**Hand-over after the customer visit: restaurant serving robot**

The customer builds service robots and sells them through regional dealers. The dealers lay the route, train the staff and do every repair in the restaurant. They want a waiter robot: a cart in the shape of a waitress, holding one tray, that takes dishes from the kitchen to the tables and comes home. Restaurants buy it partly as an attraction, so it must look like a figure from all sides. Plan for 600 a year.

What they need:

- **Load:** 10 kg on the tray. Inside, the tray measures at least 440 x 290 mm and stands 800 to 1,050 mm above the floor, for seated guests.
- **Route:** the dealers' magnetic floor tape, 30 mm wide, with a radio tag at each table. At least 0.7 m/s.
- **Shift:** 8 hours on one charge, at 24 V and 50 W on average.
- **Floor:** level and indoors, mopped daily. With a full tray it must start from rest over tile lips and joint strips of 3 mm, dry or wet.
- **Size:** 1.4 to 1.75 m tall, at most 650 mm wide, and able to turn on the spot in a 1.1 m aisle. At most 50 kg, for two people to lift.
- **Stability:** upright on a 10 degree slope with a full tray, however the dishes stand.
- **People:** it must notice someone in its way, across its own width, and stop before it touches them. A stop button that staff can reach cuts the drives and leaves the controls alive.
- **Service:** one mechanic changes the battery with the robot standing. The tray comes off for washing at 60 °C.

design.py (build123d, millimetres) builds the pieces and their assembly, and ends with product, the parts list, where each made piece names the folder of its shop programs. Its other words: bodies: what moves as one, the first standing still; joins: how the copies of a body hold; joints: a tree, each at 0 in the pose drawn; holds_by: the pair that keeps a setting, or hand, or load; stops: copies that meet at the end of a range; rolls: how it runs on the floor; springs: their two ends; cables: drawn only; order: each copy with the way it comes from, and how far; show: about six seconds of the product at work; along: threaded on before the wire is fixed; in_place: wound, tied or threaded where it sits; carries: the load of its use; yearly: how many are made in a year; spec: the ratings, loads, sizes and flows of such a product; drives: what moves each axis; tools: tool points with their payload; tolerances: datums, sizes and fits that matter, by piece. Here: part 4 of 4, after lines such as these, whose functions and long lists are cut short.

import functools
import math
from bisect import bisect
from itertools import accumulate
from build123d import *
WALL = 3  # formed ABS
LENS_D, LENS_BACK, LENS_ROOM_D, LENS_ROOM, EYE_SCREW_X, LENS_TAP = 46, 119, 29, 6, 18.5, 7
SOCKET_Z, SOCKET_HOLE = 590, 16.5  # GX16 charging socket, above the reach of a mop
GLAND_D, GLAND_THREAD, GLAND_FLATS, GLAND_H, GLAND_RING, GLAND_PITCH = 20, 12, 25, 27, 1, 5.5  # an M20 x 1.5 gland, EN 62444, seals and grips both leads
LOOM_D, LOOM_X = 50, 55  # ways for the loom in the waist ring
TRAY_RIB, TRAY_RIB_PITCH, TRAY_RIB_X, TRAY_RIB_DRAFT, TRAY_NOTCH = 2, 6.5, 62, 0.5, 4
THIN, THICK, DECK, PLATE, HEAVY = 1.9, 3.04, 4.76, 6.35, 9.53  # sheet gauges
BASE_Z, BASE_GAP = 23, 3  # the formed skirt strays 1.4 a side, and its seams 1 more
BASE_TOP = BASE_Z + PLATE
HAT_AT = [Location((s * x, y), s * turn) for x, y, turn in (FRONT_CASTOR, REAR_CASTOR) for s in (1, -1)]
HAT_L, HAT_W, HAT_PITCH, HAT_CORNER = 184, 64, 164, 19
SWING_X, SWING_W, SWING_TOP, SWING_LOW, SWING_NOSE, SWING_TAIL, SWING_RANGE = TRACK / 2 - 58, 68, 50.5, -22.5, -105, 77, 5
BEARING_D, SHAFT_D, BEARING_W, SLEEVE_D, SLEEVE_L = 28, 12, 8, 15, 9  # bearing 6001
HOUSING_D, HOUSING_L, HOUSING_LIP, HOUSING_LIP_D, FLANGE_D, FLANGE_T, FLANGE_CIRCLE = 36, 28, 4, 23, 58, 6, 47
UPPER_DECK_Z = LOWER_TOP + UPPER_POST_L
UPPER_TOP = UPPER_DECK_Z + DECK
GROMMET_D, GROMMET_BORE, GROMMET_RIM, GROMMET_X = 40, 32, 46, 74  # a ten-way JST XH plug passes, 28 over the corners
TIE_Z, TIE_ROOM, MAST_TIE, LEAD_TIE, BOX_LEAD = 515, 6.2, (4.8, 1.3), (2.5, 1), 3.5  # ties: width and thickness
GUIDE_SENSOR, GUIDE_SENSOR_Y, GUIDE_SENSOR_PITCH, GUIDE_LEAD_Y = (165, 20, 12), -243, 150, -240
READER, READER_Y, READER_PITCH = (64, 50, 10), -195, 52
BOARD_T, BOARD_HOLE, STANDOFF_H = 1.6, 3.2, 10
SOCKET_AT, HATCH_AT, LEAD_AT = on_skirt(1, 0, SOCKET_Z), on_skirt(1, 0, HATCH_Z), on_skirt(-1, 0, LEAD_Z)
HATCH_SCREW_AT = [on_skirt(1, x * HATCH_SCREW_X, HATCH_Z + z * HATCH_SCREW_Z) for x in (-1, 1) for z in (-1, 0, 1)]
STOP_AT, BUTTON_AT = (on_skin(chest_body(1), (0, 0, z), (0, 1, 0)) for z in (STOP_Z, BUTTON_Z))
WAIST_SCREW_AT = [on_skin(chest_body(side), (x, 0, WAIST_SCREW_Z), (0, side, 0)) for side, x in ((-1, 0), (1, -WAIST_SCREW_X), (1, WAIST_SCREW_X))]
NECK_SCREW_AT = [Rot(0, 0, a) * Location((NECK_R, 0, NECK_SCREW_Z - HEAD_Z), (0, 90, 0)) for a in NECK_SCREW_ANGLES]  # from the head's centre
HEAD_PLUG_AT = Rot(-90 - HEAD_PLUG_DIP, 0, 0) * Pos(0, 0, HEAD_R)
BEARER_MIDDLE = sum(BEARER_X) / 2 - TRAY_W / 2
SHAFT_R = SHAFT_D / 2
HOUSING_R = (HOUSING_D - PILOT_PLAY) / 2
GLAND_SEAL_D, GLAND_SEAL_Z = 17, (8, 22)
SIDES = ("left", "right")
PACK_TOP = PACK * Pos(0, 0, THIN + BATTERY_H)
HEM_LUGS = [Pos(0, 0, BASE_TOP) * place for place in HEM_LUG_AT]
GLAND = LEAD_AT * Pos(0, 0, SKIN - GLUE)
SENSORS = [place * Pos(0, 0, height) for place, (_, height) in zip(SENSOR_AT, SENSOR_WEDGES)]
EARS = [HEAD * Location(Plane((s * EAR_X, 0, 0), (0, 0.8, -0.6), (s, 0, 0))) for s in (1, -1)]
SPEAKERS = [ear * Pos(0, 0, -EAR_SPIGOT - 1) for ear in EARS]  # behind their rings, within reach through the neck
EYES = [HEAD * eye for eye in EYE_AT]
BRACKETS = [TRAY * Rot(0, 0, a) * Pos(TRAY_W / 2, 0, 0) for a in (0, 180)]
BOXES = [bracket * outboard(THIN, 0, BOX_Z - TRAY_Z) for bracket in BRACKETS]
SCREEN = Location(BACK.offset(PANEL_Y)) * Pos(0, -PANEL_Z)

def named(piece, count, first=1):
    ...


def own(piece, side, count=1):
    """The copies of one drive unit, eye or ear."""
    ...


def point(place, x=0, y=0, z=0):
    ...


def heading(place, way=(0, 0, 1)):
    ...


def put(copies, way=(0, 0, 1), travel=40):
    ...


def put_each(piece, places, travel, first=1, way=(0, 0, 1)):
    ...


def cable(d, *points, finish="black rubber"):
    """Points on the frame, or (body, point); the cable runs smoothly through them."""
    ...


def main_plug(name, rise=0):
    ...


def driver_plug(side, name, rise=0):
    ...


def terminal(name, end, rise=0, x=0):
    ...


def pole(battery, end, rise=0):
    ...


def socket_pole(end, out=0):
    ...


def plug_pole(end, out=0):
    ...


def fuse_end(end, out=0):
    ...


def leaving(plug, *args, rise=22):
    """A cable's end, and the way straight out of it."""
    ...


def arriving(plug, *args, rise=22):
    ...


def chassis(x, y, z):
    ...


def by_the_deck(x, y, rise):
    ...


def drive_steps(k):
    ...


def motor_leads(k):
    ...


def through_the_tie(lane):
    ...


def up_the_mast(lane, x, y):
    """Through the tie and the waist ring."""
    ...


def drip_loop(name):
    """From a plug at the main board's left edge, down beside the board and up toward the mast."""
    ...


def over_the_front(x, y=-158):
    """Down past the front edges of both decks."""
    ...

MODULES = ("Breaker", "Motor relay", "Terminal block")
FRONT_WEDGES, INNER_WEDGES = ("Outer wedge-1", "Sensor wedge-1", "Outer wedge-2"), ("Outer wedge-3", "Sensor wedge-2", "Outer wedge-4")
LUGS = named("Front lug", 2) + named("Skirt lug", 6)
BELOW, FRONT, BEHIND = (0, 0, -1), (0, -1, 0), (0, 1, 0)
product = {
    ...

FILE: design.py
    # Rails
    #   24 V battery, two 12 V 20 Ah blocks with a 15 A fuse in the link between them > battery plug > 10 A breaker > terminal block
    #   charger, 29 V 2 A: charging socket > 3 A fuse and blocking diode on the main board > terminal block; the socket's pins are dead without it, and its plug bridges the third to minus, which holds the relays off
    #   24 V drives, 8.6 A peak: terminal block > motor relay > both driver boards (DRV8874, limited to 4.3 A; a motor takes 1.6 A rated); their capacitors are charged through 470 ohm before it closes
    #   24 V logic, 1 A: terminal block > 2 A fuse on the main board > power button > converters
    #   12 V, 0.7 A, from the main board: screen, guide sensor, tag reader, three obstacle sensors, two touch boxes
    #   5 V, 1 A, from the main board: eye boards, voice amplifier with both loudspeakers, wheel encoders, and 3.3 V for controller and radio
    # Each motor: two cores to its driver's "motor" plug; its encoder: four cores to the driver, and on with the bridge's inputs and its current signal to the main board
    # Each sensor, the screen, each button and each touch box: a cable of its own to the plug of its name on the main board
    #   the buttons' plugs are latching Micro-Fit (stop 2 poles, power 3), the supply's and the charger's VH (2 and 3), the relay's XH 2 and the screen's XH 5: none has a twin on the board
    # Stop button: in series with the coils of the motor relay and of each driver's brake relay, which the main board switches; pressed, it takes the supply off the bridges and the motors off the bridges
    # The controller reads the button and each driver's voltage, and doesn't start if a contact has welded
    # Brake: a brake relay without current (stop button, power button, breaker, charger) closes its motor on 4.7 ohm, which stops the loaded robot from 0.8 m/s in 0.3 m, on greasy tile in 0.39 m; it doesn't hold on a ramp
    # Obstacles: the three beams cover 590 of width at 0.4 m, and a sensor that doesn't answer its trigger counts as blocked
    #   an echo within 1 m slows the robot to 0.4 m/s, which takes 0.35 m on greasy tile, with 0.1 s of delay; at the set distance, 0.4 m or more, it stops within 0.13 m, and the tray stands 0.2 m ahead of the sensors
    #   a jump in the motors' current under way, or a stall of a second, is taken as a collision and cuts the drives
    # There is no fan
    "cables": [
        # the fused link and the plug's two leads come out with the battery tray
        cable(4, *leaving(pole, 0, -1, rise=8), point(PACK_TOP, -94, 8, 18), point(PACK_TOP, -99, 38, 10), *arriving(fuse_end, -1, rise=8), finish="red rubber"),
        cable(4, *leaving(pole, 1, 1, rise=8), point(PACK_TOP, -54, 16, 18), point(PACK_TOP, -30, 36, 10), *arriving(fuse_end, 1, rise=8), finish="red rubber"),
        cable(4, *leaving(pole, 0, 1, rise=8), point(PACK_TOP, 62, 8, 17), point(PACK_TOP, 62, 60, 12), point(PACK_TOP, 62, 78, 25), *arriving(plug_pole, -1, rise=16), finish="red rubber"),
        cable(4, *leaving(pole, 1, -1, rise=8), point(PACK_TOP, 80, 32, 17), point(PACK_TOP, 81, 60, 12), point(PACK_TOP, 81, 78, 25), *arriving(plug_pole, 1, rise=16)),
        # the rail's terminals are wired before the upper deck goes on; every lead that comes later has a plug
        cable(4, *leaving(socket_pole, -1, rise=12), by_the_deck(52, 48, 32), by_the_deck(20, 40, 84), by_the_deck(-12, 50, 90), *arriving(terminal, "breaker", -1, rise=16), finish="red rubber"),
        cable(4, *leaving(socket_pole, 1, rise=12), by_the_deck(76, 54, 36), by_the_deck(44, 62, 84), *arriving(terminal, "block", -1, rise=16)),
        cable(3, *leaving(terminal, "breaker", 1, rise=16), terminal("relay", 1, 34), *arriving(terminal, "block", 1, rise=16), finish="red rubber"),
        cable(3, *leaving(terminal, "block", 1, rise=10), terminal("relay", 1, 21, 9), *arriving(terminal, "relay", 1, rise=10), finish="red rubber"),
        cable(5, point(SOCKET_AT, z=-WALL - 12), point(SOCKET_AT, z=-34), chassis(-18, 110, SOCKET_Z - 55), *arriving(main_plug, "charger", rise=40), finish="red rubber"),
        *[cable(3, *leaving(terminal, name, -1), by_the_deck(s * 62, y, z), by_the_deck(s * 106, y - 4, z - 32), *arriving(driver_plug, k, "supply"), finish=finish)
          for k, s in enumerate((1, -1)) for name, y, z, finish in (("relay", 56, 106, "red rubber"), ("block", 50, 101, "black rubber"))],
        *motor_leads(0), *motor_leads(1),
        *[cable(5, *leaving(driver_plug, k, "control", rise=30), by_the_deck(s * 100, 8, 90), chassis(s * GROMMET_X, -3, UPPER_DECK_Z - 12), chassis(s * GROMMET_X, -3, UPPER_TOP + 32),
                chassis(s * 68, 14, UPPER_TOP + 54), *arriving(main_plug, f"{SIDES[k]} drive"), finish="grey rubber") for k, s in enumerate((1, -1))],
        cable(3, *leaving(terminal, "block", 1, rise=20), by_the_deck(14, 140, 110), by_the_deck(-24, 142, 160), by_the_deck(-66, 114, 190), *arriving(main_plug, "supply", rise=26), finish="red rubber"),
        cable(3, *leaving(terminal, "block", -1, rise=26), by_the_deck(30, 90, 106), by_the_deck(24, 140, 114), by_the_deck(-18, 148, 166), by_the_deck(-66, 110, 197), *arriving(main_plug, "supply", rise=30)),
        cable(4, *leaving(main_plug, "relay", rise=30), chassis(-80, 34, UPPER_TOP + 62), chassis(3 - GROMMET_X, 4, UPPER_TOP + 30), chassis(3 - GROMMET_X, 4, UPPER_DECK_Z - 8),
              by_the_deck(-34, 34, 108), *arriving(terminal, "relay", -1, rise=28), finish="yellow rubber"),
        # for work on a motor, wheel or castor the figure's leads are unplugged through the hatch, and first the torso, then the skirt is lifted off
        cable(5, *leaving(main_plug, "power", rise=40), *up_the_mast(-11, -LOOM_X, 12), [-40, 12, 958], point(BUTTON_AT, z=-56), point(BUTTON_AT, z=-36), finish="red rubber"),
        cable(4, *leaving(main_plug, "stop", rise=36), *up_the_mast(-6.4, 12 - LOOM_X, 2), [-24, 12, 938], point(STOP_AT, z=-62), point(STOP_AT, z=-47), finish="yellow rubber"),
        cable(5, *leaving(main_plug, "screen", rise=40), *up_the_mast(5.4, LOOM_X, -12), [58, -6, 1010], [50, 26, 1075], point(SCREEN, 50, 20, -28), finish="grey rubber"),
        cable(4, *leaving(main_plug, "guide"), *over_the_front(-34), chassis(-22, -175, 200), chassis(0, GUIDE_LEAD_Y + 8, 75), chassis(0, GUIDE_LEAD_Y, BASE_TOP + 8), chassis(0, GUIDE_LEAD_Y, BASE_Z)),
        cable(4, *leaving(main_plug, "tags"), *over_the_front(-25), chassis(-12, -168, 200), chassis(0, READER_Y, 70), chassis(0, READER_Y, BASE_Z)),
        *[cable(3, *leaving(main_plug, f"sensor {k + 1}"), chassis(24 + 7 * k, 4, UPPER_TOP + 60), chassis(26 + 14 * k, -70, UPPER_TOP + 44), chassis(95 * k - 90, -132, UPPER_TOP + 14),
                point(Pos(0, 0, 22) * sensor, z=-68), point(sensor, z=-54), point(sensor, z=-42)) for k, sensor in enumerate(SENSORS)],
        # these two are tied to the mast and to their brackets, and pass between hand and tray; they hang in a drip loop before the gland, and in another beside the main board
        # outside they lie in spiral wrap
        *[cable(BOX_LEAD, *drip_loop(f"{SIDES[k]} box"), *through_the_tie(1.8 * s - 0.8), chassis(s * 24, 22, 620), chassis(s * 28, -22, 700), [s * 12, -52, 790],
                *[point(GLAND, s * GLAND_PITCH / 2, 0, z) for z in (-GLAND_THREAD - 8, 0, GLAND_SEAL_Z[1], GLAND_H + 8)],
                [s * 8, -152, 854], [s * 22, -182, 838], [s * 50, -215, 862], [s * 88, -250, 902],
                *[point(BRACKETS[k], BEARER_MIDDLE + x, 0, -THIN - BOX_LEAD / 2) for x in (-56, -28, 0, 12)], point(BRACKETS[k], -19, 0, -24), point(BOXES[k], z=-10), point(BOXES[k])) for k, s in enumerate((1, -1))],
        # head loom: eyes and loudspeakers
        cable(6, *leaving(main_plug, "head", rise=40), *up_the_mast(11, LOOM_X + 12, 8), [60, 10, 1060], [34, 12, 1170], [8, 6, 1240], [0, 0, 1300], [0, 0, 1345]),
        *[cable(3, [0, 0, 1345], [0, -6, 1375], point(eye, z=80), point(eye, z=LENS_BACK - BOARD_T)) for eye in EYES],
        *[cable(3, [0, 0, 1345], [0, 0, 1375], point(speaker, z=-62), point(speaker, z=-32)) for speaker in SPEAKERS],
    ],
    "order": [
        put("Base plate-1"),
        *[step for k in range(4) for step in (
            {"group": f"castor {k + 1}", "steps": [put(own("Castor bracket", k)), put([f"Castor {part}-{k + 1}" for part in ("plate", "fork", "wheel")], BELOW, 60),
                                                   *[{"put": own("Castor screw", k, 4)[n::2], "path": [[0, 0, -15], heading(HAT_AT[k], (0, s * HAT_W, 0))]} for n, s in enumerate((-1, 1))],
                                                   put(own("Castor nut", k, 4))]},  # the fork is swivelled aside for the key
            put(f"@castor {k + 1}", travel=60))],
        put(named("Pivot bracket", 2)), put(named("Bracket screw", 12), travel=60), put(named("Pivot dowel", 4), travel=60), put(["Guide sensor-1", "Tag reader-1"], BELOW), put(named("Sensor screw", 4), BELOW),
        put(named("Spring post", 2) + named("Lower post", 4)), put(named("Spring post screw", 2) + named("Post screw", 4), BELOW), put(named("Buffer", 2), travel=100),
        put(named("Battery runner", 2)), put("Ballast plate-1", BELOW), put(named("Runner screw", 4), BELOW), put("Battery clip-1"), put(named("Clip screw", 2)),
        *drive_steps(0), *drive_steps(1),
        put(named("Suspension spring", 2), travel=80),
        *[step for k in (1, 2) for step in ({"group": f"spring cap {k}", "steps": [put(f"Spring cap-{k}"), put(f"Buffer-{k + 2}", BELOW)]}, put(f"@spring cap {k}", travel=60))],
        put(named("Spring post screw", 2, 3)),
        {"group": "mast", "steps": [put("Mast foot-1"), put("Mast-1"), put("Mast sleeve-1", BEHIND)]},
        {"group": "lower deck", "steps": [
            put("Lower deck-1"), put(named("Deck grommet", 2)), put("@mast"), put(named("Foot screw", 4), BELOW), put(named("Standoff", 8)), put(named("Driver board", 2)), put(named("Board screw", 8)),
            put("Rail-1"), put(named("Rail screw", 2)), put([f"{module}-1" for module in MODULES]),
            put(["Battery socket-1", "Battery plug-1"]), put(named("Socket screw", 2)), put(named("Upper post", 4)), put(named("Post screw", 4, 9), BELOW)]},
        put("@lower deck"), put(named("Post screw", 4, 5)),
        put("Upper deck-1", travel=820), put(named("Post screw", 4, 13)), put(named("Deck grommet", 2, 3)), put("Mast stay-1", FRONT), put(named("Stay screw", 2)),
        put("Mast washer-1", BEHIND), put("Stay bolt-1", BEHIND, 60), put("Stay nut-1", FRONT),
        put(named("Standoff", 6, 9)), put("Main board-1"), put(named("Board screw", 6, 9)),
        *[{"group": f"lug {k}", "steps": [put(lug), put(f"Lug insert-{k}", BELOW)]} for k, lug in enumerate(LUGS, 1)],
        # the lugs are bonded in after the shells, pushed out to the wall along the slots of a jig like the base plate
        {"group": "skirt", "steps": [
            put("Skirt front-1"), put(named("Skirt strip", 2), BEHIND), put("Waist ring-1", BEHIND, 300), put("Skirt back-1", BEHIND, 300),
            *[{"put": [f"@lug {k}"], "path": [heading(lug, (-10, 0, 0)), [0, 0, -40]]} for k, lug in enumerate(HEM_LUGS, 1)],
            put(list(FRONT_WEDGES), FRONT, 30), *put_each("Obstacle sensor", SENSORS, 60),
            *[{"put": [part], "path": [heading(p, (0, 0, -60)), [0, 0, -330]]} for k, p in enumerate(SENSORS) for part in (INNER_WEDGES[k], f"Obstacle sensor nut-{k + 1}")],
            {"put": ["Charging socket-1"], "path": [heading(SOCKET_AT, (0, 0, -40)), [0, 0, -120], [0, 140, 0]]}, put("Charging socket nut-1", heading(SOCKET_AT)),
            put(["Lead gland-1", "Lead gland seal-1", "Lead gland ring-1"], heading(GLAND)), {"put": ["Lead gland nut-1"], "path": [heading(GLAND, (0, 0, -30)), [0, 0, -850]]},
            *put_each("Rivet nut", HATCH_SCREW_AT, 30)]},
        put("@skirt", travel=1150), put(named("Lug washer", 8), BELOW), put(named("Lug screw", 8), BELOW),
        {"group": "arm frame", "steps": [put("Arm tube-1"), put("Shoulder plate-1", FRONT), put(named("Hand plate", 2))]},
        *[{"group": f"{side} arm", "steps": [put(f"{side.title()} arm inner-1"), put(own("Arm strip", k), (1 - 2 * k, 0, 0))]} for k, side in enumerate(SIDES)],
        {"group": "back", "steps": [put("Torso back-1"), put(named("Flank strip", 2) + named("Yoke strip", 2), FRONT)]},
        {"group": "torso", "steps": [
            put("@arm frame"), put("Arm rib-1", (-1, 0, 0), 60), put("Arm rib-2", (1, 0, 0), 60), put("@left arm", (-1, 0, 0), 60), put("@right arm", (1, 0, 0), 60),
            put("@back", BEHIND, 150), put("Neck ring-1", FRONT, 120), put("Torso front-1", FRONT, 400), put("Shoulder strip-1", (1, 0, 0), 60), put("Shoulder strip-2", (-1, 0, 0), 60),
            put("Left arm outer-1", (1, 0, 0), 60), put("Right arm outer-1", (-1, 0, 0), 60),
            put(["Emergency stop button body-1", "Emergency stop button head-1"], heading(STOP_AT)), put("Power button-1", heading(BUTTON_AT), 50),
            *[{"put": [part], "path": [heading(place, (0, 0, -depth)), [0, 0, -130]]} for part, place, depth in (
                ("Power button nut-1", BUTTON_AT, 45), ("Emergency stop button nut-1", STOP_AT, 25), ("Emergency stop button contacts-1", STOP_AT, 10))]]},
        put("@torso", travel=340), *put_each("Waist screw", WAIST_SCREW_AT, 25), put(named("Mast clamp", 2), BEHIND, 120), put(named("Mast screw", 4), BEHIND, 130),
        put(["Touch screen case-1", "Touch screen glass-1"], BEHIND),
        {"group": "face", "steps": [
            put("Head front-1"), put("Mask-1", BEHIND, 150), put("Visor-1", FRONT, 80), *put_each("Eye lens", EYES, 40, way=BELOW), *put_each("Eye board", EYES, 30, way=BELOW),
            *[put(own("Eye screw", k, 2), heading(eye, BELOW), 20) for k, eye in enumerate(EYES)]]},
        *[{"group": f"{SIDES[k]} ear", "steps": [put(own("Ear ring", k)), put(own("Loudspeaker", k), heading(ear, BELOW)), put(own("Loudspeaker screw", k, 4), heading(ear, BELOW)),
                                                 put(own("Ear", k), heading(ear))]} for k, ear in enumerate(EARS)],
        {"group": "head", "steps": [put("@face"), put(["Crown strip-1", *named("Jaw strip", 2)], BEHIND), put("Head back-1", BEHIND), put("Head plug-1", heading(HEAD_PLUG_AT)),
                                    *[put(f"@{side} ear", heading(ear), 50) for side, ear in zip(SIDES, EARS)]]},
        put("@head"), *put_each("Neck screw", NECK_SCREW_AT, 20), {"put": ["Scarf-1"], "in_place": "tied"},
        *[{"group": f"{SIDES[k]} box", "steps": [put(own("Box bracket", k)), put(own("Touch box case", k) + own("Touch box face", k), heading(box)), put(own("Box screw", k, 2), heading(box, BELOW), 20)]}
          for k, box in enumerate(BOXES)],
        put(named("Tray spacer", 4)), put("@left box"), put("@right box"), put(named("Palm screw", 2) + named("Wrist screw", 2), travel=80),
        put(named("Tray spacer", 2, 5), BELOW), put(named("Wrist nut", 2), BELOW), {"put": ["Cable tie-1", *named("Lead tie", 2)], "in_place": "tied"},
        {"group": "tray", "steps": [put("Tray-1"), put(named("Tray band", 2), BELOW), put(named("Tray insert", 2), BELOW)]},
        {"put": ["@tray"], "path": [[0, 0, TRAY_NOTCH], [0, -300, 0]]}, put(named("Tray washer", 2, 5)), put(named("Tray bolt", 2)),
        put(named("Tray washer", 4), BELOW, 80), put(named("Tray screw", 2) + named("Tray nut", 2), BELOW, 80),
        {"put": ["Tray mat-1"], "path": [[0, 0, 20], [0, -340, 0]]},
        {"group": "batteries", "steps": [
            put("Battery tray-1"), put(named("Battery pad", 2)), put("Battery-1", travel=60), put("Battery-2", travel=60), {"put": named("Battery belt", 2), "in_place": "tied"},
            put(named("Terminal boot", 4)), put("Fuse holder-1")]},
        put("@batteries", BEHIND, 260), put(named("Battery screw", 2), travel=25),
        put("Hatch-1", BEHIND), *put_each("Hatch screw", HATCH_SCREW_AT, 25), put("Dish-1"),
    ],
    "show": [
        {"light": True, "seconds": 0.5},
        {"move": {"roll": 600}, "seconds": 1.5},
        {"move": {"roll": 750, "left suspension": -SWING_RANGE / 2}, "seconds": 0.4},
        {"move": {"roll": 900, "left suspension": 0, "right suspension": -SWING_RANGE / 2}, "seconds": 0.4},
        {"move": {"roll": 1050, "right suspension": 0}, "seconds": 0.4},
        {"light": True, "seconds": 1.2},
        {"move": {"roll": 1650}, "seconds": 1.5},
    ],
    "tolerances": {
        "Bearing housing": {"general": "ISO 2768-mK", "datums": [[FLANGE_CIRCLE / 2, 0, 0], [HOUSING_R, 0, -HOUSING_L / 2]],
                            "features": [{"at": [BEARING_D / 2, 0, -HOUSING_L / 2], "size": "H7", "ra": 0.8}]},
        "Wheel shaft": {"general": "ISO 2768-mK", "datums": [[(SLEEVE_D + SHAFT_D) / 4, 0, 0], [-SHAFT_R, 0, BEARING_W / 2]],
                        "features": [{"at": [-SHAFT_R, 0, BEARING_W / 2], "size": "js6", "ra": 0.8}]},
        "together": [["Base plate", "Pivot bracket"]],  # with one bar through both brackets' ears
    },
    "spec": {"grams": 47000, "size": [560, 676, 1560], "volts": 24, "watts": 50, "run_hours": 8},
}
